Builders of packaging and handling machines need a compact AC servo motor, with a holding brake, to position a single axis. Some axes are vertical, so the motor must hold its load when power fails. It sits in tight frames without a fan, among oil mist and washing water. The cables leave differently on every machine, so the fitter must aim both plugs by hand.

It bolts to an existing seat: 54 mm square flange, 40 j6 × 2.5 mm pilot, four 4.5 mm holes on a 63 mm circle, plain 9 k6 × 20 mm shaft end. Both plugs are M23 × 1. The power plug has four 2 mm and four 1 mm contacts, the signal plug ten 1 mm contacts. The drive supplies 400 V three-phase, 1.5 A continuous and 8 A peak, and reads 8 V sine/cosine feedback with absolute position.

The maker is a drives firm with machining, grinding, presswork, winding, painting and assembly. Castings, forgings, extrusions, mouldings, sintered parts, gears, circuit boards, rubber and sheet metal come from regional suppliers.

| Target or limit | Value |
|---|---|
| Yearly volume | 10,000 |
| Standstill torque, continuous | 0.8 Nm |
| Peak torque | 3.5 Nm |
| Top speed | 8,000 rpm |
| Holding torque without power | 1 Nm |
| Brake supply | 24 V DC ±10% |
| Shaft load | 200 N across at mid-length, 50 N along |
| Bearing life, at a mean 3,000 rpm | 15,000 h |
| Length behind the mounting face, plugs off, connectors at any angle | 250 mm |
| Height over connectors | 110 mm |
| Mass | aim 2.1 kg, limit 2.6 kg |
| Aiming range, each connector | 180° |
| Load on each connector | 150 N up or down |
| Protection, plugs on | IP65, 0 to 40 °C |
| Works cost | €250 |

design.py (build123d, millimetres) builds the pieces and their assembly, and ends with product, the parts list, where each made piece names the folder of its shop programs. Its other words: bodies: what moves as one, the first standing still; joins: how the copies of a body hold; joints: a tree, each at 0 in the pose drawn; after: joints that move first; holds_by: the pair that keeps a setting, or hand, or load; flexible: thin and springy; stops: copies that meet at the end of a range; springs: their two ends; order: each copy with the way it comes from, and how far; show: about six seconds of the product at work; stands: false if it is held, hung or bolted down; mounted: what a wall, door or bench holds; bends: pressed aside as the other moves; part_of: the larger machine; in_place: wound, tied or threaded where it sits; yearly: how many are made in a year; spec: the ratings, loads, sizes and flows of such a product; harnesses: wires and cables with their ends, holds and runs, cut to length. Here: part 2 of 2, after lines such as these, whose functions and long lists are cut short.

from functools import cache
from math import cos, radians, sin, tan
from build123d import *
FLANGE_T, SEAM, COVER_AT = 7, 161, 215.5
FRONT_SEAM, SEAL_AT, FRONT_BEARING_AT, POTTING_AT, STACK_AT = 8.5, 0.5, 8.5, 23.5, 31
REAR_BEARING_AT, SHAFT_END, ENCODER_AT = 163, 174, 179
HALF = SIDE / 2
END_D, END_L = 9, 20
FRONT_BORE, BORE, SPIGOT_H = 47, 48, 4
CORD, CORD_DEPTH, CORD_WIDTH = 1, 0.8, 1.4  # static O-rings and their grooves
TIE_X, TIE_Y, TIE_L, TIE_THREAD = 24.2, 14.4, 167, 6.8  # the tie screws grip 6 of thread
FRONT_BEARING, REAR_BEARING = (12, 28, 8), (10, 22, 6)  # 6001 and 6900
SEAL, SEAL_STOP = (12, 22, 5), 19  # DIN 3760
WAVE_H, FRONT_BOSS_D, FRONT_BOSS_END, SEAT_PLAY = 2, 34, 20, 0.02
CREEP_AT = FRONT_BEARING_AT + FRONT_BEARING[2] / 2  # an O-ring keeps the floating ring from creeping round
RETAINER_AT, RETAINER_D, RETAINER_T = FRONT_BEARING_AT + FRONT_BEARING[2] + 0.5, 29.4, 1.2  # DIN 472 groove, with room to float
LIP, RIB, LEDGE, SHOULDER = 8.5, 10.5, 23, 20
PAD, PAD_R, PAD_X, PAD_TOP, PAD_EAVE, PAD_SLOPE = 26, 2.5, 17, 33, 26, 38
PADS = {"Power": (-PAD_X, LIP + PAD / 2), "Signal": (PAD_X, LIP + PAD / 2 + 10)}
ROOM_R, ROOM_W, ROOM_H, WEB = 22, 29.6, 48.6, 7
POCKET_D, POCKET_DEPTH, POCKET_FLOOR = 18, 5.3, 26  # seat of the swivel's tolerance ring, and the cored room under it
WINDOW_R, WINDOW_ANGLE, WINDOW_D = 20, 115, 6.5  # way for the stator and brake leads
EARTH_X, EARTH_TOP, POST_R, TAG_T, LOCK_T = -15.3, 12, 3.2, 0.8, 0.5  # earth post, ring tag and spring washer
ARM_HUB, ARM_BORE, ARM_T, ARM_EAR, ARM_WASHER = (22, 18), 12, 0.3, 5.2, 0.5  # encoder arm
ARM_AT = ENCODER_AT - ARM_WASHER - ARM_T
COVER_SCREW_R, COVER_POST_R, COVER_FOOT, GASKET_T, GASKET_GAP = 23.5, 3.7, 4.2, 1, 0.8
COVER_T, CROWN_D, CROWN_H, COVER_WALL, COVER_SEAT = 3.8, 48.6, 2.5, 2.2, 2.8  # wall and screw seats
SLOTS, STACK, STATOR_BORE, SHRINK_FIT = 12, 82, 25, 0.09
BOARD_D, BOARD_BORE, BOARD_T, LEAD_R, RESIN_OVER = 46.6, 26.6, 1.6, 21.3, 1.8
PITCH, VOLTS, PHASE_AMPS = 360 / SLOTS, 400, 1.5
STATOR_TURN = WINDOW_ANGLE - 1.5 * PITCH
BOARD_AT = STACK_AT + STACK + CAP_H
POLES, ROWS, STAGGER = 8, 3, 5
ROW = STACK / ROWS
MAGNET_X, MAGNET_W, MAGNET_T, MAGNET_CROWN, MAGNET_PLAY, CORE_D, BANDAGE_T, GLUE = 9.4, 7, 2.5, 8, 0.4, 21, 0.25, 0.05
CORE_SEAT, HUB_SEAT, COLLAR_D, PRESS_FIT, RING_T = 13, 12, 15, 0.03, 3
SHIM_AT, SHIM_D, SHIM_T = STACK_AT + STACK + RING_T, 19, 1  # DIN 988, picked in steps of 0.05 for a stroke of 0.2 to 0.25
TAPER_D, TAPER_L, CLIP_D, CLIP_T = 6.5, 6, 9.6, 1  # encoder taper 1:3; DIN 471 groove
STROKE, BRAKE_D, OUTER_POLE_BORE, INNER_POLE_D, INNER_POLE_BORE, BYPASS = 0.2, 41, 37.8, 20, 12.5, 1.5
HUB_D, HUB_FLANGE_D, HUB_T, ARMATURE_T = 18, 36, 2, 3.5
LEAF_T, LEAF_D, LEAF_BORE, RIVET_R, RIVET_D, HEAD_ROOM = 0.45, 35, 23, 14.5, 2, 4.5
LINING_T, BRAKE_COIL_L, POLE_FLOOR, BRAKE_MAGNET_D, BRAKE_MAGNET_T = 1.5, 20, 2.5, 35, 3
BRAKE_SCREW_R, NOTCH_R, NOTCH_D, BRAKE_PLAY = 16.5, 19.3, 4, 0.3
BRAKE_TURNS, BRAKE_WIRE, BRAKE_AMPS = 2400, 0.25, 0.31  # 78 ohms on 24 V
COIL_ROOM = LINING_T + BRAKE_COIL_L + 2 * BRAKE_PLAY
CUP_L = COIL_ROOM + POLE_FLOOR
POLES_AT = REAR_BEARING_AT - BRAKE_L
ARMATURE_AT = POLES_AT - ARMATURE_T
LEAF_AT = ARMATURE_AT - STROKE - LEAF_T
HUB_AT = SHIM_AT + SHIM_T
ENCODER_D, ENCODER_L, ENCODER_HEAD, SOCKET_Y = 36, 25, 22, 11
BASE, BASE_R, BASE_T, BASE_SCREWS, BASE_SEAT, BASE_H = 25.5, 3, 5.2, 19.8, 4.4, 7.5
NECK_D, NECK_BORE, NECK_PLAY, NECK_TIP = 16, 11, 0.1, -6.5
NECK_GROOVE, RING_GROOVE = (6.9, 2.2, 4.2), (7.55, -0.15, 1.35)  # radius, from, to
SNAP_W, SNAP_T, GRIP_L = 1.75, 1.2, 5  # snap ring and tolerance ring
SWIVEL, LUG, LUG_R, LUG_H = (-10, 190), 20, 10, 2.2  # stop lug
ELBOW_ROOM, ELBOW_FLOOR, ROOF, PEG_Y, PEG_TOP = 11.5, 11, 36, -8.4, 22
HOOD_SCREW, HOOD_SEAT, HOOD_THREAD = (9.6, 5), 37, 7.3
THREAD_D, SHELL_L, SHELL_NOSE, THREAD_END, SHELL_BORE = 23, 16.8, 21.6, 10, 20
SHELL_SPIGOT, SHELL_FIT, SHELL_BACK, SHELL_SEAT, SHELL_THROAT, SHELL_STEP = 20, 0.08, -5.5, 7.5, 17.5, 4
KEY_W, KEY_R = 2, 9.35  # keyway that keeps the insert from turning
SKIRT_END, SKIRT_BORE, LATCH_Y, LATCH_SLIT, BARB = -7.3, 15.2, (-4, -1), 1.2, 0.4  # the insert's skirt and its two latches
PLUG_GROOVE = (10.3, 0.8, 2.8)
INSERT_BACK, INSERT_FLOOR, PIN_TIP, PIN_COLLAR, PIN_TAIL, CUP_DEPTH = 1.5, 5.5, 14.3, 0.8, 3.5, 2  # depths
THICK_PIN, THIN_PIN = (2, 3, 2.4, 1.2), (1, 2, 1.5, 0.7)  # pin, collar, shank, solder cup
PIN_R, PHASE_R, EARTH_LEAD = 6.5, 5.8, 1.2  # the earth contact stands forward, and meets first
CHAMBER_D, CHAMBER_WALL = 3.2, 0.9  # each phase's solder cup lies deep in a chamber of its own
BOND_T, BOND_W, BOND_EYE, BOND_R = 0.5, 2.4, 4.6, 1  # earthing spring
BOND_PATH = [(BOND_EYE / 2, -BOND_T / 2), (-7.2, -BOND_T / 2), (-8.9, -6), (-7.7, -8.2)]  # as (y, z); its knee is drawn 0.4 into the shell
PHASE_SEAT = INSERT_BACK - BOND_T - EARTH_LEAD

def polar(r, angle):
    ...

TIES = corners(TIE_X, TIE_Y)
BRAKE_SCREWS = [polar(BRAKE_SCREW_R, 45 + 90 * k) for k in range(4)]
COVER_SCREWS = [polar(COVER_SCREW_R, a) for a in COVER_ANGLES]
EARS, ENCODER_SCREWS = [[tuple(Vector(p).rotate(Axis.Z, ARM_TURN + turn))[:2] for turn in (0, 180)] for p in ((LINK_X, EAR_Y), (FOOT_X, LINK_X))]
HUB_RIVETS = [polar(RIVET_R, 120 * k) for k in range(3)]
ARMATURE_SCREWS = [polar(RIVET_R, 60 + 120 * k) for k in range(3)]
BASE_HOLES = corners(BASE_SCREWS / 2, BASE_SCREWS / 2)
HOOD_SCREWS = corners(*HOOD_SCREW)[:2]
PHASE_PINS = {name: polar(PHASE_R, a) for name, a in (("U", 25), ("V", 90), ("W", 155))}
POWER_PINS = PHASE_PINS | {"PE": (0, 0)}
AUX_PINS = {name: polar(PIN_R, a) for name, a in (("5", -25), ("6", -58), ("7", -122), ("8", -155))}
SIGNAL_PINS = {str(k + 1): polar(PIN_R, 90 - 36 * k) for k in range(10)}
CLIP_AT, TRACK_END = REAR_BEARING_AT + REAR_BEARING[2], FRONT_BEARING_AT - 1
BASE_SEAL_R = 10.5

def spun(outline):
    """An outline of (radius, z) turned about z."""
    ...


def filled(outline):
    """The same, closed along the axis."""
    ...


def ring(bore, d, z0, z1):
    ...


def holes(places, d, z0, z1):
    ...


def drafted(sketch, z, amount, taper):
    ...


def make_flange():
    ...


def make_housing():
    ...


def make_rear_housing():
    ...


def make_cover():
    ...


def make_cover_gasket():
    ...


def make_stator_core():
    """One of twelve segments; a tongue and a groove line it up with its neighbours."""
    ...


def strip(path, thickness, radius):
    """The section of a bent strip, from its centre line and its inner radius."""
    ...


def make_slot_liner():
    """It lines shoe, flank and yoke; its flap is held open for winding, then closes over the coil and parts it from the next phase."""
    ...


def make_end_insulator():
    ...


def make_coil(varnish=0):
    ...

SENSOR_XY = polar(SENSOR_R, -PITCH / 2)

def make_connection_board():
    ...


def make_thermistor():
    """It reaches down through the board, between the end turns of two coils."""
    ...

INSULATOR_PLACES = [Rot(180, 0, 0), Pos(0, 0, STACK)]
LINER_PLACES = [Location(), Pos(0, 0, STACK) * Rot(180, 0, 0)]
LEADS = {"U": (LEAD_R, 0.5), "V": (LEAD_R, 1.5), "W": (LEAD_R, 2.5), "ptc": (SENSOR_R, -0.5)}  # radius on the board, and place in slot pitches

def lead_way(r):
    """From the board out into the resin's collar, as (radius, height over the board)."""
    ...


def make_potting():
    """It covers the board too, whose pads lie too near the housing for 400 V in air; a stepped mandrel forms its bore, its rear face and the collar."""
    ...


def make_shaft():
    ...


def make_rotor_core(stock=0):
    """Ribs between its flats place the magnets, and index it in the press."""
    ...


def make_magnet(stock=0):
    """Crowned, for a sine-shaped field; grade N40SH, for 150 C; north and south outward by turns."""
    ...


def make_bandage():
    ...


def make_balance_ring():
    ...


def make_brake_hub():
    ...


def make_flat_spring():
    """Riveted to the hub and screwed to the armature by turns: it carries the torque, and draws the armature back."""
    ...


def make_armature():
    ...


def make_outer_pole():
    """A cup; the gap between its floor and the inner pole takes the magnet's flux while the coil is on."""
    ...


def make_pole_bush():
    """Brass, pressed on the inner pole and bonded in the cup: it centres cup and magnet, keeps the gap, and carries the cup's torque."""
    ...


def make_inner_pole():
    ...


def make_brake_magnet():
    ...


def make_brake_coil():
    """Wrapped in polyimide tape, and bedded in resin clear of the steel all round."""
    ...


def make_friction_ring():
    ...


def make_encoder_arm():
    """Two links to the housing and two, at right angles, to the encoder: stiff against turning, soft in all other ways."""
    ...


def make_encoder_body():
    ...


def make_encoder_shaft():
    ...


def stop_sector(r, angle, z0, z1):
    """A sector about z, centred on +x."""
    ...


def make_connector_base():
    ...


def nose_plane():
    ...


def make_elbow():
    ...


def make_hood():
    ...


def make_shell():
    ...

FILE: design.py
def skirt():
    """It keeps the contacts' tails from the shell; two tongues in it catch behind the shell's end."""
    r, catch, (low, high) = SHELL_THROAT / 2, SHELL_BACK - 0.2, LATCH_Y
    with BuildPart() as barbs:
        add(spun([(r - 0.5, catch), (r + BARB, catch), (r + BARB, catch - 0.2), (r - 0.5, SKIRT_END)]))
        with Locations((0, (low + high) / 2)):
            Box(THREAD_D, high - low, 2 * SHELL_L, mode=Mode.INTERSECT)
    with BuildPart() as part:
        add([filled([(r - 0.3, SHELL_STEP), (r - 0.42, SKIRT_END)]), barbs.part])
        add(filled([(SKIRT_BORE / 2 - 0.1, INSERT_BACK), (SKIRT_BORE / 2, SKIRT_END)]), mode=Mode.SUBTRACT)
        with BuildSketch(Plane.XY.offset(SKIRT_END)), Locations((0, low - LATCH_SLIT / 2), (0, high + LATCH_SLIT / 2)):
            Rectangle(THREAD_D, LATCH_SLIT)
        extrude(amount=INSERT_BACK - SKIRT_END, taper=1, mode=Mode.SUBTRACT)
    return part.part


def insert(mouth, extras, cuts):
    """A cup that lines the shell; the contacts go through its floor from behind."""
    with BuildPart() as part:
        add(filled([(SHELL_BORE / 2 - 0.08, SHELL_STEP), (SHELL_BORE / 2 - 0.2, SHELL_L - 0.2)]))
        loft([Pos(0, 0, SHELL_L) * mouth, Pos(0, 0, INSERT_FLOOR) * mouth.scale(0.98, (0, 0, 0))], mode=Mode.SUBTRACT)
        add([*extras, skirt()])
        with BuildSketch(Plane.XY.offset(INSERT_BACK)):  # key
            Rectangle(KEY_W - 0.2, KEY_R - 0.1, align=(Align.CENTER, Align.MIN))
        extrude(amount=SHELL_STEP - INSERT_BACK)
        add(cuts, mode=Mode.SUBTRACT)
    return part.part


def pin_holes(places, pin, z=PHASE_SEAT):
    return holes(places, pin[2] - 0.05, z, INSERT_FLOOR + EARTH_LEAD)


def make_power_insert():
    spare = polar(PIN_R, -90)
    with BuildSketch() as mouth:
        Circle(9)
        split(bisect_by=Plane.XZ.offset(2.5), keep=Keep.BOTTOM)
        Circle(6.5)
        with Locations(*[(x * 0.95, y * 0.95) for x, y in (*AUX_PINS.values(), spare)]):
            Circle(2.7)
    with BuildSketch() as keys, Locations(*[Rot(0, 0, a) * Pos(8.4, 0) for a in (55, 125)]):
        Rectangle(2.2, 2)
    with BuildSketch() as walls:  # creepage walls round the thick contacts
        with Locations(*POWER_PINS.values()):
            Circle(3.4)
        with Locations(*POWER_PINS.values()):
            Circle(2.45, mode=Mode.SUBTRACT)
        Circle(7, mode=Mode.INTERSECT)
    with BuildSketch() as block:  # round the chambers of the phases
        with BuildLine(mode=Mode.PRIVATE):
            arc = ThreePointArc(*PHASE_PINS.values())
        SlotArc(arc, CHAMBER_D + 2 * CHAMBER_WALL)
    chamber = filled([(CHAMBER_D / 2 - 0.05, PHASE_SEAT), (CHAMBER_D / 2 + 0.05, SKIRT_END)])
    extras = [drafted(walls.sketch, INSERT_FLOOR, 2.5, 0), ring(0, 5, INSERT_FLOOR, INSERT_FLOOR + EARTH_LEAD),
              drafted(keys.sketch, INSERT_FLOOR, SHELL_L - 0.2 - INSERT_FLOOR, 0.7), drafted(block.sketch, INSERT_BACK, SKIRT_END - INSERT_BACK, 0.6)]
    spring_slit = drafted(Pos(0, -SKIRT_BORE / 2) * Rectangle(BOND_W + 0.8, 3), SKIRT_END, INSERT_BACK - SKIRT_END, 1)
    return insert(mouth.sketch, extras, [pin_holes(POWER_PINS.values(), THICK_PIN), pin_holes(AUX_PINS.values(), THIN_PIN), pin_holes([spare], THIN_PIN, INSERT_FLOOR - 1.2),
                                         *[Pos(*p) * chamber for p in PHASE_PINS.values()], spring_slit])


def make_signal_insert():
    with BuildSketch() as mouth:
        Circle(7.6)
        with PolarLocations(6.2, 10, 90):
            Circle(2.7)
    with BuildSketch() as key:
        Circle(4)
        split(bisect_by=Plane.XZ.offset(-2.3))
        with Locations((0, 2.8)):
            Rectangle(2.4, 2)
    with BuildSketch() as socket:
        Circle(2.2)
        split(bisect_by=Plane.XZ.offset(-0.8))
        with Locations((0, 1.2)):
            Rectangle(1, 1.6)
    with BuildPart() as post:
        add(drafted(key.sketch, SHELL_L - 0.5, INSERT_FLOOR + 0.5 - SHELL_L, -0.5))
        add(drafted(socket.sketch, SHELL_L - 0.5, INSERT_FLOOR + 0.5 - SHELL_L, 0.5), mode=Mode.SUBTRACT)
    return insert(mouth.sketch, [post.part], [pin_holes(SIGNAL_PINS.values(), THIN_PIN)])


def seat(pin):
    """Where a contact's collar bears on the back of the insert."""
    return PHASE_SEAT if pin in PHASE_PINS else PHASE_SEAT + EARTH_LEAD if pin == "PE" else INSERT_BACK


def pin_outline(d, collar, shank, z):
    tip, floor = PIN_TIP - z, INSERT_FLOOR - z
    return [(d / 5, tip), (d / 2, tip - d / 2), (d / 2, floor), (shank / 2, floor - 0.5), (shank / 2, 0),
            (collar / 2, 0), (collar / 2, -PIN_COLLAR), (shank / 2, -PIN_COLLAR), (shank / 2, -PIN_TAIL)]


THICK_OUTLINE, THIN_OUTLINE = pin_outline(*THICK_PIN[:3], PHASE_SEAT), pin_outline(*THIN_PIN[:3], INSERT_BACK)


def contact(outline, cup):
    with BuildPart() as part:
        add(filled(outline))
        add(ring(0, cup, -PIN_TAIL, CUP_DEPTH - PIN_TAIL), mode=Mode.SUBTRACT)
    return part.part


def make_thick_contact():
    return contact(THICK_OUTLINE, THICK_PIN[3])


def make_thin_contact():
    return contact(THIN_OUTLINE, THIN_PIN[3])


def earthing_blank(length):
    """An eye for the earth contact, and a leg toward -y."""
    with BuildSketch() as blank:
        Circle(BOND_EYE / 2)
        Rectangle(BOND_W, length, align=(Align.CENTER, Align.MAX))
        Circle((THICK_PIN[2] + 0.05) / 2, mode=Mode.SUBTRACT)
    return blank.sketch


def make_earthing_spring():
    """Caught under the earth contact's collar and soldered to it; its knee presses on the shell's bore."""
    with BuildPart() as part:
        with BuildSketch(Plane.YZ):
            add(strip(BOND_PATH, BOND_T, BOND_R))
        extrude(amount=BOND_EYE, both=True)
        extrude(earthing_blank(SHELL_BORE), SHELL_BORE, both=True, mode=Mode.INTERSECT)
    return part.part


# Standard parts
def cap_screw(d, length):
    with BuildPart() as part:
        add([ring(0, d, -length, 0), ring(0, {2.5: 4.5, 3: 5.5}[d], 0, d)])
        with BuildSketch(Plane.XY.offset(d)):
            RegularPolygon((d - 0.5) / 2, 6, major_radius=False)
        extrude(amount=-d / 2, mode=Mode.SUBTRACT)
    return part.part


def pan_screw(d, length):
    head, high = {2: (2, 1.6), 2.5: (2.5, 2.1), 3: (2.8, 2.4)}[d]
    with BuildPart() as part:
        add(filled([(d / 2, -length), (d / 2, 0), (head, 0), (head, 0.45 * high), (0.58 * head, high)]))
        with Locations((0, 0, high)), PolarLocations(0, 2, angular_range=180):
            Box(d, 0.6, 2.4, mode=Mode.SUBTRACT)
    return part.part


def rivet(grip):
    return filled([(0.1, 1.2), (1.2, 0.8), (1.75, 0), (1, 0), (1, -grip), (1.75, -grip), (1.2, -grip - 0.8), (0.1, -grip - 1.2)])


def bearing(bore, d, width):
    part = bore + 0.32 * (d - bore)
    return ring(bore, part, 0, width), ring(part + 0.3, d, 0, width)


def o_ring(bore, cord):
    return Torus((bore + cord) / 2, cord / 2)


def make_shaft_seal():
    bore, d, width = SEAL
    return spun([(d / 2 + 0.1, 0), (d / 2 + 0.1, width), (bore / 2 + 0.5, width), (bore / 2 + 0.5, 3), (bore / 2 - 0.15, 1.5), (bore / 2 + 0.4, 0.5),
                 (7.4, 0.5), (7.7, 1), (7.7, 3.5), (9.7, 3.5), (9.9, 0)])


def make_wave_spring():
    rise = (WAVE_H + 0.2 - 0.3) / 2  # three waves, 3.3 high when free; drawn only 0.2 higher than their room
    rims = [Edge.make_spline([Vector(*polar(r, a), rise - 0.1 + rise * cos(radians(3 * a))) for a in range(0, 360, 15)], periodic=True) for r in (11.6, 13.8)]
    return Solid.extrude(Face.make_surface_from_curves(*rims), (0, 0, 0.3))


def make_circlip():
    with BuildPart() as part:
        with BuildSketch():
            with Locations((0, 0.3)):
                Circle(6.3)
            with Locations((-1.7, -6.4), (1.7, -6.4)):
                Circle(1.4)
                Circle(0.6, mode=Mode.SUBTRACT)
            Circle(CLIP_D / 2, mode=Mode.SUBTRACT)
            Rectangle(0.8, 10, align=(Align.CENTER, Align.MAX), mode=Mode.SUBTRACT)
        extrude(amount=CLIP_T)
    return part.part


def make_retaining_ring():
    with BuildPart() as part:
        with BuildSketch():
            Circle(RETAINER_D / 2)
            with Locations((0, -0.7)):
                Circle(12.5, mode=Mode.SUBTRACT)
            with Locations(polar(11.9, -72), polar(11.9, -108)):
                Circle(2)
                Circle(1, mode=Mode.SUBTRACT)
            Rectangle(4, 20, align=(Align.CENTER, Align.MAX), mode=Mode.SUBTRACT)
        extrude(amount=RETAINER_T)
    return part.part


def make_snap_ring():
    with BuildPart() as part:
        add(ring(2 * RING_GROOVE[0], 2 * (RING_GROOVE[0] + SNAP_W), 0, SNAP_T))
        add(stop_sector(NECK_D, 15, 0, SNAP_T), mode=Mode.SUBTRACT)
    return part.part


def make_tolerance_ring():
    """A slit, corrugated strip; the neck flattens its waves by 0.1."""
    def edge(r):
        return [polar(r - 0.4 + 0.4 * cos(radians(15 * a)), a) for a in range(0, 337, 4)]
    with BuildPart() as part:
        with BuildSketch():
            Polygon(*edge(POCKET_D / 2), *edge(POCKET_D / 2 - 0.3)[::-1], align=None)
        extrude(amount=GRIP_L)
    return part.part


# Places. The motor's own z runs back along the shaft, its y is up.
def at(z, x=0, y=0, turn=0):
    return Location(Plane((0, 0, HALF), x_dir=(-1, 0, 0), z_dir=(0, 1, 0))) * Pos(x, y, z) * Rot(0, 0, turn)


FLIP = Rot(180, 0, 0)
STATOR = at(STACK_AT, turn=STATOR_TURN)
TEETH = [STATOR * Rot(0, 0, PITCH * k) for k in range(SLOTS)]
BOARD = at(BOARD_AT, turn=STATOR_TURN)
POWER, SIGNAL = [Pos(at(SEAM + z, x, PAD_TOP).position) for x, z in PADS.values()]
SIDES = (POWER, SIGNAL)
POWER_NOSE, SIGNAL_NOSE = NOSES = [side * Location(nose_plane()) for side in SIDES]

if __name__ == "__main__":
    front_rings, rear_rings = bearing(*FRONT_BEARING), bearing(*REAR_BEARING)
    base, elbow, hood, shell = make_connector_base(), make_elbow(), make_hood(), make_shell()
    thick, thin, magnet, core = make_thick_contact(), make_thin_contact(), make_magnet(), make_rotor_core()
    assembly = Compound(children=[
        at(FRONT_SEAM) * make_housing(),  # Housing-1
        at(0) * make_flange(),  # Flange-1
        at(SEAM) * make_rear_housing(),  # Rear housing-1
        at(COVER_AT + (GASKET_GAP - GASKET_T) / 2) * make_cover_gasket(),  # Cover gasket-1
        at(COVER_AT + GASKET_GAP) * make_cover(),  # Cover-1
        *[at(COVER_AT + GASKET_GAP + COVER_SEAT, *p) * pan_screw(2.5, 8) for p in COVER_SCREWS],  # Cover screw
        *[at(SEAM + LIP, *p) * cap_screw(3, TIE_L) for p in TIES],  # Tie screw
        at(FRONT_SEAM + CORD_DEPTH / 2) * o_ring(FRONT_BORE, CORD),  # Front O-ring-1
        at(SEAM - CORD_DEPTH / 2) * o_ring(BORE, CORD),  # Rear O-ring-1
        at(CREEP_AT) * o_ring(FRONT_BEARING[1], CORD),  # Bearing O-ring-1
        at(SEAL_AT) * make_shaft_seal(),  # Shaft seal-1
        at(FRONT_BEARING_AT - WAVE_H) * make_wave_spring(),  # Wave spring-1
        at(FRONT_BEARING_AT) * front_rings[0],  # Front bearing inner-1
        at(FRONT_BEARING_AT) * front_rings[1],  # Front bearing outer-1
        at(REAR_BEARING_AT) * rear_rings[0],  # Rear bearing inner-1
        at(REAR_BEARING_AT) * rear_rings[1],  # Rear bearing outer-1
        at(RETAINER_AT) * make_retaining_ring(),  # Retaining ring-1
        at(CLIP_AT) * make_circlip(),  # Circlip-1
        *[tooth * make_stator_core() for tooth in TEETH],  # Stator core
        *[tooth * place * make_slot_liner() for tooth in TEETH for place in LINER_PLACES],  # Slot liner
        *[tooth * place * make_end_insulator() for tooth in TEETH for place in INSULATOR_PLACES],  # End insulator
        *[tooth * make_coil() for tooth in TEETH],  # Coil
        BOARD * make_connection_board(),  # Connection board-1
        BOARD * Pos(*SENSOR_XY) * make_thermistor(),  # Thermistor-1
        STATOR * make_potting(),  # Potting-1
        at(0) * make_shaft(),  # Shaft-1
        *[at(STACK_AT + ROW * k, turn=STAGGER * k) * core for k in range(ROWS)],  # Rotor core
        *[at(STACK_AT + ROW * k + MAGNET_PLAY / 2, turn=STAGGER * k + 360 / POLES * n) * Pos(MAGNET_X, 0) * magnet for k in range(ROWS) for n in range(POLES)],  # Magnet
        at(STACK_AT) * make_bandage(),  # Bandage-1
        *[at(z) * make_balance_ring() for z in (STACK_AT - RING_T, STACK_AT + STACK)],  # Balance ring
        at(SHIM_AT) * ring(CORE_SEAT + 0.1, SHIM_D, 0, SHIM_T),  # Shim-1
        at(HUB_AT) * make_brake_hub(),  # Brake hub-1
        at(LEAF_AT) * make_flat_spring(),  # Flat spring-1
        at(ARMATURE_AT) * make_armature(),  # Armature-1
        *[at(LEAF_AT + LEAF_T, *p) * rivet(HUB_T + LEAF_T) for p in HUB_RIVETS],  # Hub rivet
        *[at(ARMATURE_AT - LEAF_T, *p) * FLIP * pan_screw(2, 3) for p in ARMATURE_SCREWS],  # Armature screw
        at(POLES_AT) * make_inner_pole(),  # Inner pole-1
        at(POLES_AT, turn=WINDOW_ANGLE) * make_outer_pole(),  # Outer pole-1
        at(POLES_AT + COIL_ROOM) * make_pole_bush(),  # Pole bush-1
        at(POLES_AT) * make_friction_ring(),  # Friction ring-1
        at(POLES_AT + LINING_T + BRAKE_PLAY) * make_brake_coil(),  # Brake coil-1
        at(POLES_AT + CUP_L + GLUE) * make_brake_magnet(),  # Brake magnet-1
        *[at(SEAM + WEB, *p) * cap_screw(3, 8) for p in BRAKE_SCREWS],  # Brake screw
        at(SEAM + EARTH_TOP + TAG_T, EARTH_X) * ring(3.2, 7, 0, LOCK_T),  # Spring washer-1
        at(SEAM + EARTH_TOP + TAG_T + LOCK_T, EARTH_X) * pan_screw(3, 6),  # Earth screw-1
        at(ENCODER_AT) * make_encoder_body(),  # Encoder body-1
        at(ENCODER_AT) * make_encoder_shaft(),  # Encoder shaft-1
        at(ENCODER_AT + ENCODER_HEAD) * cap_screw(3, 40),  # Encoder screw-1
        at(ARM_AT) * make_encoder_arm(),  # Encoder arm-1
        *[at(ARM_AT + ARM_T, *p) * ring(2.7, 6, 0, ARM_WASHER) for p in ENCODER_SCREWS],  # Arm washer
        *[at(ARM_AT, *p) * FLIP * pan_screw(2.5, 4) for p in ENCODER_SCREWS],  # Arm screw
        *[at(ARM_AT + ARM_T, *p) * cap_screw(2.5, 6) for p in EARS],  # Ear screw
        *[side * Rot(0, 0, turn) * base for side, turn in zip(SIDES, (180, 0))],  # Connector base
        *[side * Pos(*p, BASE_SEAT) * pan_screw(2.5, 10) for side in SIDES for p in BASE_HOLES],  # Base screw
        *[side * Pos(0, 0, CORD_DEPTH / 2) * o_ring(2 * BASE_SEAL_R, CORD) for side in SIDES],  # Base O-ring
        *[side * Pos(0, 0, RING_GROOVE[2] - SNAP_T) * make_snap_ring() for side in SIDES],  # Snap ring
        *[side * Pos(0, 0, -POCKET_DEPTH) * make_tolerance_ring() for side in SIDES],  # Tolerance ring
        *[side * Pos(0, 0, sum(NECK_GROOVE[1:]) / 2) * o_ring(13.5, 1.5) for side in SIDES],  # Swivel O-ring
        *[side * elbow for side in SIDES],  # Elbow
        *[side * hood for side in SIDES],  # Hood
        *[side * Pos(*p, HOOD_SEAT) * pan_screw(2.5, 10) for side in SIDES for p in HOOD_SCREWS],  # Hood screw
        *[nose * Rot(0, 0, 90) * shell for nose in NOSES],  # Shell
        *[nose * Pos(0, 0, sum(PLUG_GROOVE[1:]) / 2) * o_ring(20.5, 1.5) for nose in NOSES],  # Plug O-ring
        POWER_NOSE * make_power_insert(),  # Power insert-1
        SIGNAL_NOSE * make_signal_insert(),  # Signal insert-1
        POWER_NOSE * Pos(0, 0, INSERT_BACK) * make_earthing_spring(),  # Earthing spring-1
        *[POWER_NOSE * Pos(*p, seat(name)) * thick for name, p in POWER_PINS.items()],  # Thick contact
        *[nose * Pos(*p, INSERT_BACK) * thin for nose, pins in zip(NOSES, (AUX_PINS, SIGNAL_PINS)) for p in pins.values()],  # Thin contact
    ])


def made(name, material, finish, **more):
    return {name: {"folder": name.lower().replace(" ", "_"), "material": material, "finish": finish, **more}}


def copies(name, count, first=1):
    return [f"{name}-{k}" for k in range(first, first + count)]


def thread(d, pitch, start, end, male=False):
    return {"male": male, "d": d, "pitch": pitch, "from": list(start), "to": list(end)}


def put(names, way, travel):
    return {"put": [names] if isinstance(names, str) else names, "from": list(way), "travel": travel}


BLACK, FRONT, BACK, UP, DOWN = "#232325 paint", (0, -1, 0), (0, 1, 0), (0, 0, 1), (0, 0, -1)
SEGMENTS, COILS, MAGNETS = copies("Stator core", SLOTS), copies("Coil", SLOTS), copies("Magnet", POLES * ROWS)
LINERS, INSULATORS = copies("Slot liner", 2 * SLOTS), copies("End insulator", 2 * SLOTS)
CONTACTS = [copies("Thick contact", 4) + copies("Thin contact", 4), copies("Thin contact", 10, 5)]
INSERTS, SPRINGS = ["Power insert-1", "Signal insert-1"], [["Earthing spring-1"], []]
LOCKED = [("Armature screw", 3, "Armature-1"), ("Brake screw", 4, "Inner pole-1"), ("Encoder screw", 1, "Shaft-1"),
          ("Arm screw", 2, "Encoder body-1"), ("Ear screw", 2, "Rear housing-1")]


def tooth_steps(k):
    return [{"group": f"tooth {k + 1}", "steps": [{"put": [SEGMENTS[k]]}, put(LINERS[2 * k:2 * k + 2], BACK, 90), put(INSULATORS[2 * k], FRONT, 10),
                                                  put(INSULATORS[2 * k + 1], BACK, 10), {"put": [COILS[k]], "in_place": "wound"}]},
            put(f"@tooth {k + 1}", BACK, 107)]


def connector_steps(k):
    n = k + 1
    return [
        put(f"Tolerance ring-{n}", UP, 10),
        {"group": f"base {n}", "steps": [{"put": [f"Connector base-{n}"]}, put([f"Base O-ring-{n}", f"Snap ring-{n}"], DOWN, 5)]},
        put(f"@base {n}", UP, 10), put(copies("Base screw", 4, 4 * k + 1), UP, 15),  # a mandrel centres the base on its pocket meanwhile
        {"group": f"elbow {n}", "steps": [{"put": [f"Elbow-{n}"]}, put(f"Swivel O-ring-{n}", DOWN, 15)]},
        put(f"@elbow {n}", UP, 20),
        # the leads come out through hood and shell, and are soldered to the loose contacts; the insert then takes them back in
        {"group": f"insert {n}", "steps": [{"put": [INSERTS[k]]}, *[put(spring, BACK, 15) for spring in SPRINGS[k]], put(CONTACTS[k], BACK, 25)]},
        {"group": f"hood {n}", "steps": [{"put": [f"Hood-{n}"]}, put(f"Shell-{n}", FRONT, 12), put(f"Plug O-ring-{n}", FRONT, 20), put(f"@insert {n}", FRONT, 30)]},
        put(f"@hood {n}", UP, 35), put(copies("Hood screw", 2, 2 * k + 1), UP, 15)]


# Wiring
def spot(z, r, angle):
    return at(z, *polar(r, angle)).position


def tails(k, pins):
    """The solder cups of a connector's contacts."""
    places = {name: (NOSES[k] * Pos(*p, seat(name) - PIN_TAIL)).position for name, p in pins.items()}
    return {"on": INSERTS[k], "by": "solder", "at": (NOSES[k] * Pos(0, 0, INSERT_BACK - PIN_TAIL)).position, "out": BACK, "pins": places}


def sleeved(*via):
    return {"via": via, "cover": "sleeve"}


def up_the_neck(side):
    return [side.position + way for way in ((-0.2 * side.position.X, 0, -5), (0, 0, 8))]


def relief(k):
    """A cable tie on the elbow's peg keeps the swivel's twist from the solder cups."""
    return {"tie": f"Elbow-{k + 1}", "at": SIDES[k].position + (0, PEG_Y + 3.4, PEG_TOP - 4), "along": UP}


PHASES = {"U": "brown", "V": "black", "W": "grey"}
FEEDBACK = {"+8V": "red", "GND": "blue", "SIN": "white", "REFSIN": "brown", "COS": "pink", "REFCOS": "black", "DATA+": "grey", "DATA-": "green"}
BOARD_TOP, WALL_R = BOARD_AT + BOARD_T, 22.3
CAST_IN = {name: [spot(BOARD_TOP + z, radius, STATOR_TURN + PITCH * k) for radius, z in lead_way(r)] for name, (r, k) in LEADS.items()}
POWER_HARNESS = {
    "name": "Power", "after": "Thermistor-1",  # the leads are on the stator before it is potted, and are threaded on as the motor is built
    "ends": {**{phase: {"board": "Connection board-1", "ref": f"J{k + 1}", "out": BACK} for k, phase in enumerate(PHASES)},
             "ptc": {"on": "Thermistor-1", "by": "lead", "at": CAST_IN["ptc"][0], "out": BACK},
             "brake": {"on": "Brake coil-1", "by": "lead", "at": spot(POLES_AT + COIL_ROOM - BRAKE_PLAY, NOTCH_R - 0.9, WINDOW_ANGLE), "out": BACK, "after": "@rotor"},
             "earth": {"on": "Earth screw-1", "by": "ring M3", "at": at(SEAM + EARTH_TOP, EARTH_X).position, "out": UP, "row": BACK, "after": "Earth screw-1"},
             "plug": tails(0, POWER_PINS | AUX_PINS)},
    "holds": {**{f"{name} resin": {"by": "glue", "on": "Potting-1", "at": way[-1], "along": BACK, "after": "Potting-1"} for name, way in CAST_IN.items()},
              "wall": {"at": spot(SEAM - 7, WALL_R, WINDOW_ANGLE), "along": BACK},
              "room": {"at": spot(SEAM + EARTH_TOP + 3, 21, WINDOW_ANGLE + 5), "along": BACK}, "elbow": relief(0)},
    "runs": [*[[name, 16, way[2], f"{name} resin", free, "wall"] for (name, way), free in zip(CAST_IN.items(), (23, 19, 23, 34))],
             sleeved("wall", 23, spot(SEAM + 2, 21.2, WINDOW_ANGLE), "room"),
             sleeved("brake", 24, spot(SEAM + 2, 18.3, WINDOW_ANGLE), "room"),
             ["earth", 10, "room"], sleeved("room", 41, *up_the_neck(POWER), "elbow"), ["elbow", 50, "plug"]],
    "wires": [*[[phase, f"{phase}.1", f"plug.{phase}", f"AWG22 {colour} PTFE 600 V", PHASE_AMPS] for phase, colour in PHASES.items()],
              ["PE", "earth.1", "plug.PE", "AWG22 green-yellow PTFE 600 V"],
              ["PTC+", "ptc.1", "plug.5", "AWG28 white PTFE", 0.002], ["PTC-", "ptc.2", "plug.6", "AWG28 white PTFE", 0.002],
              ["BRAKE+", "brake.1", "plug.7", "AWG28 red PTFE", BRAKE_AMPS], ["BRAKE-", "brake.2", "plug.8", "AWG28 blue PTFE", BRAKE_AMPS]]}
SIGNAL_HARNESS = {
    "name": "Feedback", "after": "@elbow 2",
    "ends": {"encoder": {"on": "Encoder body-1", "by": "JST ZH 8", "at": at(ENCODER_AT + ENCODER_L, 0, -SOCKET_Y).position, "out": BACK, "row": (1, 0, 0)},
             "plug": tails(1, {pin: p for pin, p in SIGNAL_PINS.items() if int(pin) <= len(FEEDBACK)})},
    "holds": {"elbow": relief(1)},
    "runs": [sleeved("encoder", 95, spot(COVER_AT - 1, 6, 0), spot(COVER_AT - 6, 20, 58), *up_the_neck(SIGNAL), "elbow"), ["elbow", 50, "plug"]],
    "wires": [[net, f"encoder.{k}", f"plug.{k}", f"AWG28 {colour} PTFE", 0.06 if k < 3 else 0.01] for k, (net, colour) in enumerate(FEEDBACK.items(), 1)]}

product = {
    "name": "AC servo motor with holding brake",
    "yearly": 10000,
    "pieces": {
        **made("Housing", "aluminium 6063-T6", BLACK),
        **made("Flange", "aluminium A380", "aluminium", threads=[thread(3, 0.5, (*p, FRONT_SEAM), (*p, FRONT_SEAM - TIE_THREAD)) for p in TIES]),
        **made("Rear housing", "aluminium A380", BLACK),
        **made("Cover", "aluminium A380", BLACK),
        **made("Cover gasket", "rubber NBR", "black rubber"),
        **made("Stator core", "electrical steel M270-35A", "steel"),
        **made("Slot liner", "aramid paper", "#e8dfc0 plastic"),
        **made("End insulator", "PBT-GF30 V0", "black plastic"),
        **made("Coil", "copper winding", "copper"),
        **made("Connection board", "FR4", "green plastic"),
        **made("Potting", "cast epoxy", "#d8d4c8 plastic"),
        **made("Shaft", "steel C45", "steel"),
        **made("Rotor core", "electrical steel M270-35A", "steel"),
        **made("Magnet", "magnet NdFeB", "nickel"),
        **made("Bandage", "insulation winding", "#c9b677 plastic"),  # glass tape in epoxy
        **made("Balance ring", "brass C360", "brass"),
        **made("Brake hub", "free-cutting steel 11SMnPb30", "blackened steel"),
        **made("Flat spring", "stainless spring steel 301", "stainless steel", flexible=True),
        **made("Armature", "mild steel S235", "steel"),
        **made("Inner pole", "mild steel S235", "steel"),
        **made("Outer pole", "mild steel S235", "steel"),
        **made("Pole bush", "brass C360", "brass"),
        **made("Friction ring", "bakelite", "#5a3a22 plastic"),  # a resin-bonded friction compound
        **made("Brake coil", "copper winding", "copper"),
        **made("Brake magnet", "magnet NdFeB", "nickel"),
        **made("Encoder arm", "stainless spring steel 301", "stainless steel", flexible=True),
        **made("Connector base", "zinc", BLACK),
        **made("Elbow", "zinc", BLACK),
        **made("Hood", "zinc", BLACK),
        **made("Shell", "brass C360", "nickel", threads=[thread(THREAD_D, 1, (0, 0, THREAD_END), (0, 0, PLUG_GROOVE[2]), True)]),
        **made("Power insert", "PBT-GF30 V0", "#a9a7a4 plastic"),
        **made("Signal insert", "PBT-GF30 V0", "#a9a7a4 plastic"),
        **made("Thick contact", "brass C260", "gold"),
        **made("Thin contact", "brass C260", "gold"),
        **made("Earthing spring", "phosphor bronze", "tin", flexible=True),
        "Shim": {"bought": "shim DIN 988 13 x 19 x 1", "material": "spring steel", "finish": "steel"},
        "Front bearing inner": {"bought": "BEARING 6001"}, "Front bearing outer": {"bought": "BEARING 6001"},
        "Rear bearing inner": {"bought": "BEARING 6900"}, "Rear bearing outer": {"bought": "BEARING 6900"},
        "Shaft seal": {"bought": "radial shaft seal 12 x 22 x 5 FKM", "material": "rubber FKM", "finish": "black rubber"},
        "Wave spring": {"bought": "bearing preload wave spring for 28 mm, 50 N", "material": "spring steel", "finish": "steel", "flexible": True},
        "Circlip": {"bought": "circlip DIN 471 10 x 1", "material": "spring steel", "finish": "blackened steel", "flexible": True},
        "Retaining ring": {"bought": "circlip DIN 472 28 x 1.2", "material": "spring steel", "finish": "blackened steel", "flexible": True},
        "Tolerance ring": {"bought": "tolerance ring 16 x 18 x 5, slips at 2 Nm", "material": "stainless spring steel 301", "finish": "stainless steel", "flexible": True},
        "Snap ring": {"bought": "snap ring for a 16 mm shaft, 1.2 x 1.75", "material": "spring steel", "finish": "steel", "flexible": True},
        "Thermistor": {"bought": "PTC thermistor 2 mm, 140 C, sleeved for 2.5 kV, with insulated leads", "material": "glass", "finish": "black plastic"},

        "Encoder body": {"bought": "multi-turn sin/cos encoder 36 mm 8 V 0.5 W", "material": "aluminium 6061-T6", "finish": "aluminium", "grams": 60,
                         "threads": [thread(2.5, 0.45, (*p, 0), (*p, 5)) for p in ENCODER_SCREWS]},
        "Encoder shaft": {"bought": "multi-turn sin/cos encoder 36 mm 8 V 0.5 W", "material": "stainless steel 303", "finish": "steel", "grams": 10},
        "Front O-ring": {"bought": "ORING 47x1"}, "Rear O-ring": {"bought": "ORING 48x1"}, "Base O-ring": {"bought": "ORING 21x1"},
        "Bearing O-ring": {"bought": "ORING 28x1"}, "Swivel O-ring": {"bought": "ORING 13.5x1.5"}, "Plug O-ring": {"bought": "ORING 20.5x1.5", "finish": "#7d86a8 rubber"},
        "Tie screw": {"bought": "through-bolt M3 x 167 +-0.3, hexagon socket", "material": "bolt steel 23MnB4", "finish": BLACK,
                      "threads": [thread(3, 0.5, (0, 0, 18 - TIE_L), (0, 0, -TIE_L), True)]},
        "Brake screw": {"bought": "ISO4762 M3x8"},
        "Encoder screw": {"bought": "ISO4762 M3x40"}, "Ear screw": {"bought": "ISO4762 M2.5x6"}, "Arm screw": {"bought": "ISO7045 M2.5x4"},
        "Arm washer": {"bought": "ISO7089 M2.5"}, "Spring washer": {"bought": "DIN137 M3"},
        "Earth screw": {"bought": "ISO7045 M3x6"}, "Cover screw": {"bought": "ISO7045 M2.5x8", "finish": BLACK},
        "Base screw": {"bought": "ISO7045 M2.5x10", "finish": BLACK}, "Hood screw": {"bought": "ISO7045 M2.5x10", "material": "stainless steel 304", "finish": "blackened steel"},
        "Hub rivet": {"bought": f"RIVET {RIVET_D}x{HUB_T + LEAF_T}"}, "Armature screw": {"bought": "ISO7045 M2x3"},
    },
    "bodies": {
        "frame": ["Housing-1"],
        "rotor": ["Shaft-1", *copies("Rotor core", ROWS), *MAGNETS, "Bandage-1", *copies("Balance ring", 2), "Shim-1", "Brake hub-1", "Flat spring-1",
                  *copies("Hub rivet", 3), "Front bearing inner-1", "Rear bearing inner-1", "Circlip-1", "Encoder shaft-1", "Encoder screw-1"],
        "armature": ["Armature-1", *copies("Armature screw", 3)],
        **{name: [f"{piece}-{k + 1}" for piece in ("Elbow", "Hood", "Shell", "Plug O-ring", "Swivel O-ring", "Snap ring")]
           + [INSERTS[k], *copies("Hood screw", 2, 2 * k + 1), *CONTACTS[k], *SPRINGS[k]] for k, name in enumerate(("power connector", "signal connector"))},
    },
    "joins": [
        *[[SEGMENTS[k - 1], SEGMENTS[k], "glue"] for k in range(SLOTS)],  # in tongue and groove, cured in a collet
        [SEGMENTS[0], "Housing-1", "press"],  # the bonded ring is shrunk into the hot housing as a whole
        ["Shaft seal-1", "Flange-1", "press"], ["Potting-1", "Housing-1", "glue"],  # the resin is cast in place, here and below
        *[[c, "Potting-1", "glue"] for c in COILS + LINERS + INSULATORS + ["Thermistor-1", "Connection board-1"]],
        *[[c, "Connection board-1", "solder"] for c in COILS],
        *[[c, "Shaft-1", "press"] for c in copies("Rotor core", ROWS) + copies("Balance ring", 2) + ["Brake hub-1", "Front bearing inner-1", "Rear bearing inner-1"]],
        *[[m, f"Rotor core-{k // POLES + 1}", "glue"] for k, m in enumerate(MAGNETS)],
        ["Bandage-1", "Magnet-1", "glue"],  # it is bonded to all the magnets
        ["Rear bearing outer-1", "Rear housing-1", "glue"],  # retaining compound: it neither floats nor creeps
        ["Pole bush-1", "Inner pole-1", "press"], ["Outer pole-1", "Pole bush-1", "glue"],
        ["Brake magnet-1", "Inner pole-1", "glue"], ["Outer pole-1", "Brake magnet-1", "glue"], ["Brake coil-1", "Outer pole-1", "glue"],
        ["Friction ring-1", "Outer pole-1", "glue"], ["Friction ring-1", "Inner pole-1", "glue"],
        *[[f"Shell-{n}", f"Hood-{n}", "press"] for n in (1, 2)],  # on a knurl, with sealant
        *[[INSERTS[k], f"Shell-{k + 1}", "snap"] for k in (0, 1)],
        *[[f"Hood-{n}", f"Elbow-{n}", "glue"] for n in (1, 2)],  # a liquid gasket in the joint, which the two screws close
        *[[f"Tolerance ring-{n}", "Rear housing-1", "press"] for n in (1, 2)], *[[c, "Flat spring-1", "stake"] for c in copies("Hub rivet", 3)],
        *[[c, into, "glue"] for name, count, into in LOCKED for c in copies(name, count)],  # threadlocker
        *[[f"Snap ring-{n}", f"Elbow-{n}", "snap"] for n in (1, 2)], ["Retaining ring-1", "Flange-1", "snap"],
        *[[c, INSERTS[k], "press"] for k in (0, 1) for c in CONTACTS[k]],  # on a knurl, up to their collars
        ["Earthing spring-1", "Thick contact-4", "solder"],
    ],
    "joints": [
        {"name": "shaft", "type": "hinge", "on": "frame", "moves": "rotor", "at": [0, 0, HALF], "axis": [0, 1, 0], "after": {"brake": STROKE}},
        # the magnet holds the armature at 0 until the coil is on; only the flat spring guides it
        {"name": "brake", "type": "slide", "on": "rotor", "moves": "armature", "at": spot(LEAF_AT, RIVET_R, 30), "axis": FRONT, "range": [0, STROKE]},
        {"name": "power swivel", "type": "hinge", "on": "frame", "moves": "power connector", "at": POWER.position, "axis": UP, "range": SWIVEL,
         "holds_by": ["Tolerance ring-1", "Elbow-1"]},
        {"name": "signal swivel", "type": "hinge", "on": "frame", "moves": "signal connector", "at": SIGNAL.position, "axis": DOWN, "range": SWIVEL,
         "holds_by": ["Tolerance ring-2", "Elbow-2"]},
    ],
    "stops": [{"joint": "brake", "at": 0, "between": ["Armature-1", "Outer pole-1"]}, {"joint": "brake", "at": STROKE, "between": ["Armature-1", "Flat spring-1"]},
              *[{"joint": joint, "at": end, "between": [f"Elbow-{n}", f"Connector base-{n}"]} for n, joint in ((1, "power swivel"), (2, "signal swivel")) for end in SWIVEL]],
    "springs": [{"copy": "Flat spring-1", "from": ["rotor", spot(LEAF_AT, RIVET_R, 0)], "to": ["armature", spot(LEAF_AT, RIVET_R, 60)]}],
    "bends": [["Flat spring-1", c] for c in copies("Armature screw", 3)],
    "order": [
        {"put": ["Housing-1"]},
        {"group": "stator", "steps": [
            *[step for k in range(SLOTS) for step in tooth_steps(k)],
            put("Connection board-1", BACK, 10), put("Thermistor-1", BACK, 10)]},
        put("@stator", BACK, 152), {"put": ["Potting-1"], "in_place": "poured"},
        {"group": "rotor", "steps": [
            {"put": ["Shaft-1"]}, put("Balance ring-1", BACK, 157),
            *[put(names, BACK, 157) for k in range(ROWS) for names in (f"Rotor core-{k + 1}", MAGNETS[POLES * k:POLES * (k + 1)])],
            put("Balance ring-2", BACK, 70), {"put": ["Bandage-1"], "in_place": "wound"},
            {"group": "armature", "steps": [
                {"put": ["Brake hub-1"]}, put("Flat spring-1", BACK, 5), put(copies("Hub rivet", 3), BACK, 8),
                put("Armature-1", BACK, 5), put(copies("Armature screw", 3), FRONT, 12)]},
            put("Shim-1", BACK, 60), put("@armature", BACK, 60),
            {"group": "rear", "steps": [
                {"put": ["Rear housing-1"]}, put(["Rear bearing inner-1", "Rear bearing outer-1"], FRONT, 15), put("Rear O-ring-1", FRONT, 8),
                {"group": "brake", "steps": [{"put": ["Inner pole-1"]}, put("Pole bush-1", FRONT, 30), put("Brake magnet-1", FRONT, 30), put("Outer pole-1", FRONT, 30),
                                             put("Brake coil-1", FRONT, 25), put("Friction ring-1", FRONT, 5)]},
                put("@brake", FRONT, 10), put(copies("Brake screw", 4), BACK, 65)]},
            put("@rear", BACK, 50), put("Circlip-1", BACK, 55)]},  # the brake lies open here: its stroke is tried with a feeler gauge, under the wave spring's 50 N
        put("@rotor", BACK, 187),
        {"group": "flange", "steps": [{"put": ["Flange-1"]}, put(["Wave spring-1", "Front O-ring-1", "Bearing O-ring-1"], BACK, 15),
                                      put(["Front bearing inner-1", "Front bearing outer-1"], BACK, 15), put("Retaining ring-1", BACK, 5)]},
        put("@flange", FRONT, 45), put("Shaft seal-1", FRONT, 30), put(copies("Tie screw", 4), BACK, 217),
        put("Spring washer-1", BACK, 55), put("Earth screw-1", BACK, 55),
        {"group": "encoder", "steps": [{"put": ["Encoder body-1", "Encoder shaft-1"]}, put(copies("Arm washer", 2), FRONT, 5),
                                       put("Encoder arm-1", FRONT, 15), put(copies("Arm screw", 2), FRONT, 15)]},
        put("@encoder", BACK, 55), put("Encoder screw-1", BACK, 65), put(copies("Ear screw", 2), BACK, 50),
        *connector_steps(0), *connector_steps(1),
        put("Cover gasket-1", BACK, 5), put("Cover-1", BACK, 8), put(copies("Cover screw", 4), BACK, 15),
    ],
    "show": [{"move": {"power swivel": 110, "signal swivel": 110}, "seconds": 1.2}, {"move": {"power swivel": 0, "signal swivel": 0}, "seconds": 1.2},
             {"move": {"brake": STROKE}, "seconds": 0.3}, {"move": {"shaft": 1080}, "seconds": 2, "steady": True}, {"move": {"shaft": 720}, "seconds": 1},
             {"move": {"brake": 0}, "seconds": 0.3}],
    "harnesses": [POWER_HARNESS, SIGNAL_HARNESS],
    "spec": {"volts": VOLTS, "watts": 400, "ip": 65, "grams": 2100, "size": [62, 242.6, 99.5],
             "mates": [["Flange-1", "PCD 63"], ["Flange-1", "pilot 40 j6"], ["Shaft-1", "shaft end 9 k6 x 20"], ["Shell-1", "M23x1"], ["Shell-2", "M23x1"],
                       ["Flange-1", "housing seat 6001"], ["Shaft-1", "shaft seat 6001"]],
             "work": [{"drive": "shaft", "by": "motor", "out": "shaft", "travel": 360, "newtons": 800, "rated": 800}],
             "loads": [{"joint": "shaft", "newton_metres": 4.4}, {"on": "Shaft-1", "newtons": 200, "way": DOWN, "at": [0, -END_L / 2, HALF]},
                       *[{"on": f"Shell-{k + 1}", "newtons": 150, "way": way, "at": (NOSES[k] * Pos(0, 0, THREAD_END)).position} for k, way in enumerate((UP, DOWN))]]},
    "stands": False, "mounted": ["Flange-1"], "part_of": "machine axis",
}
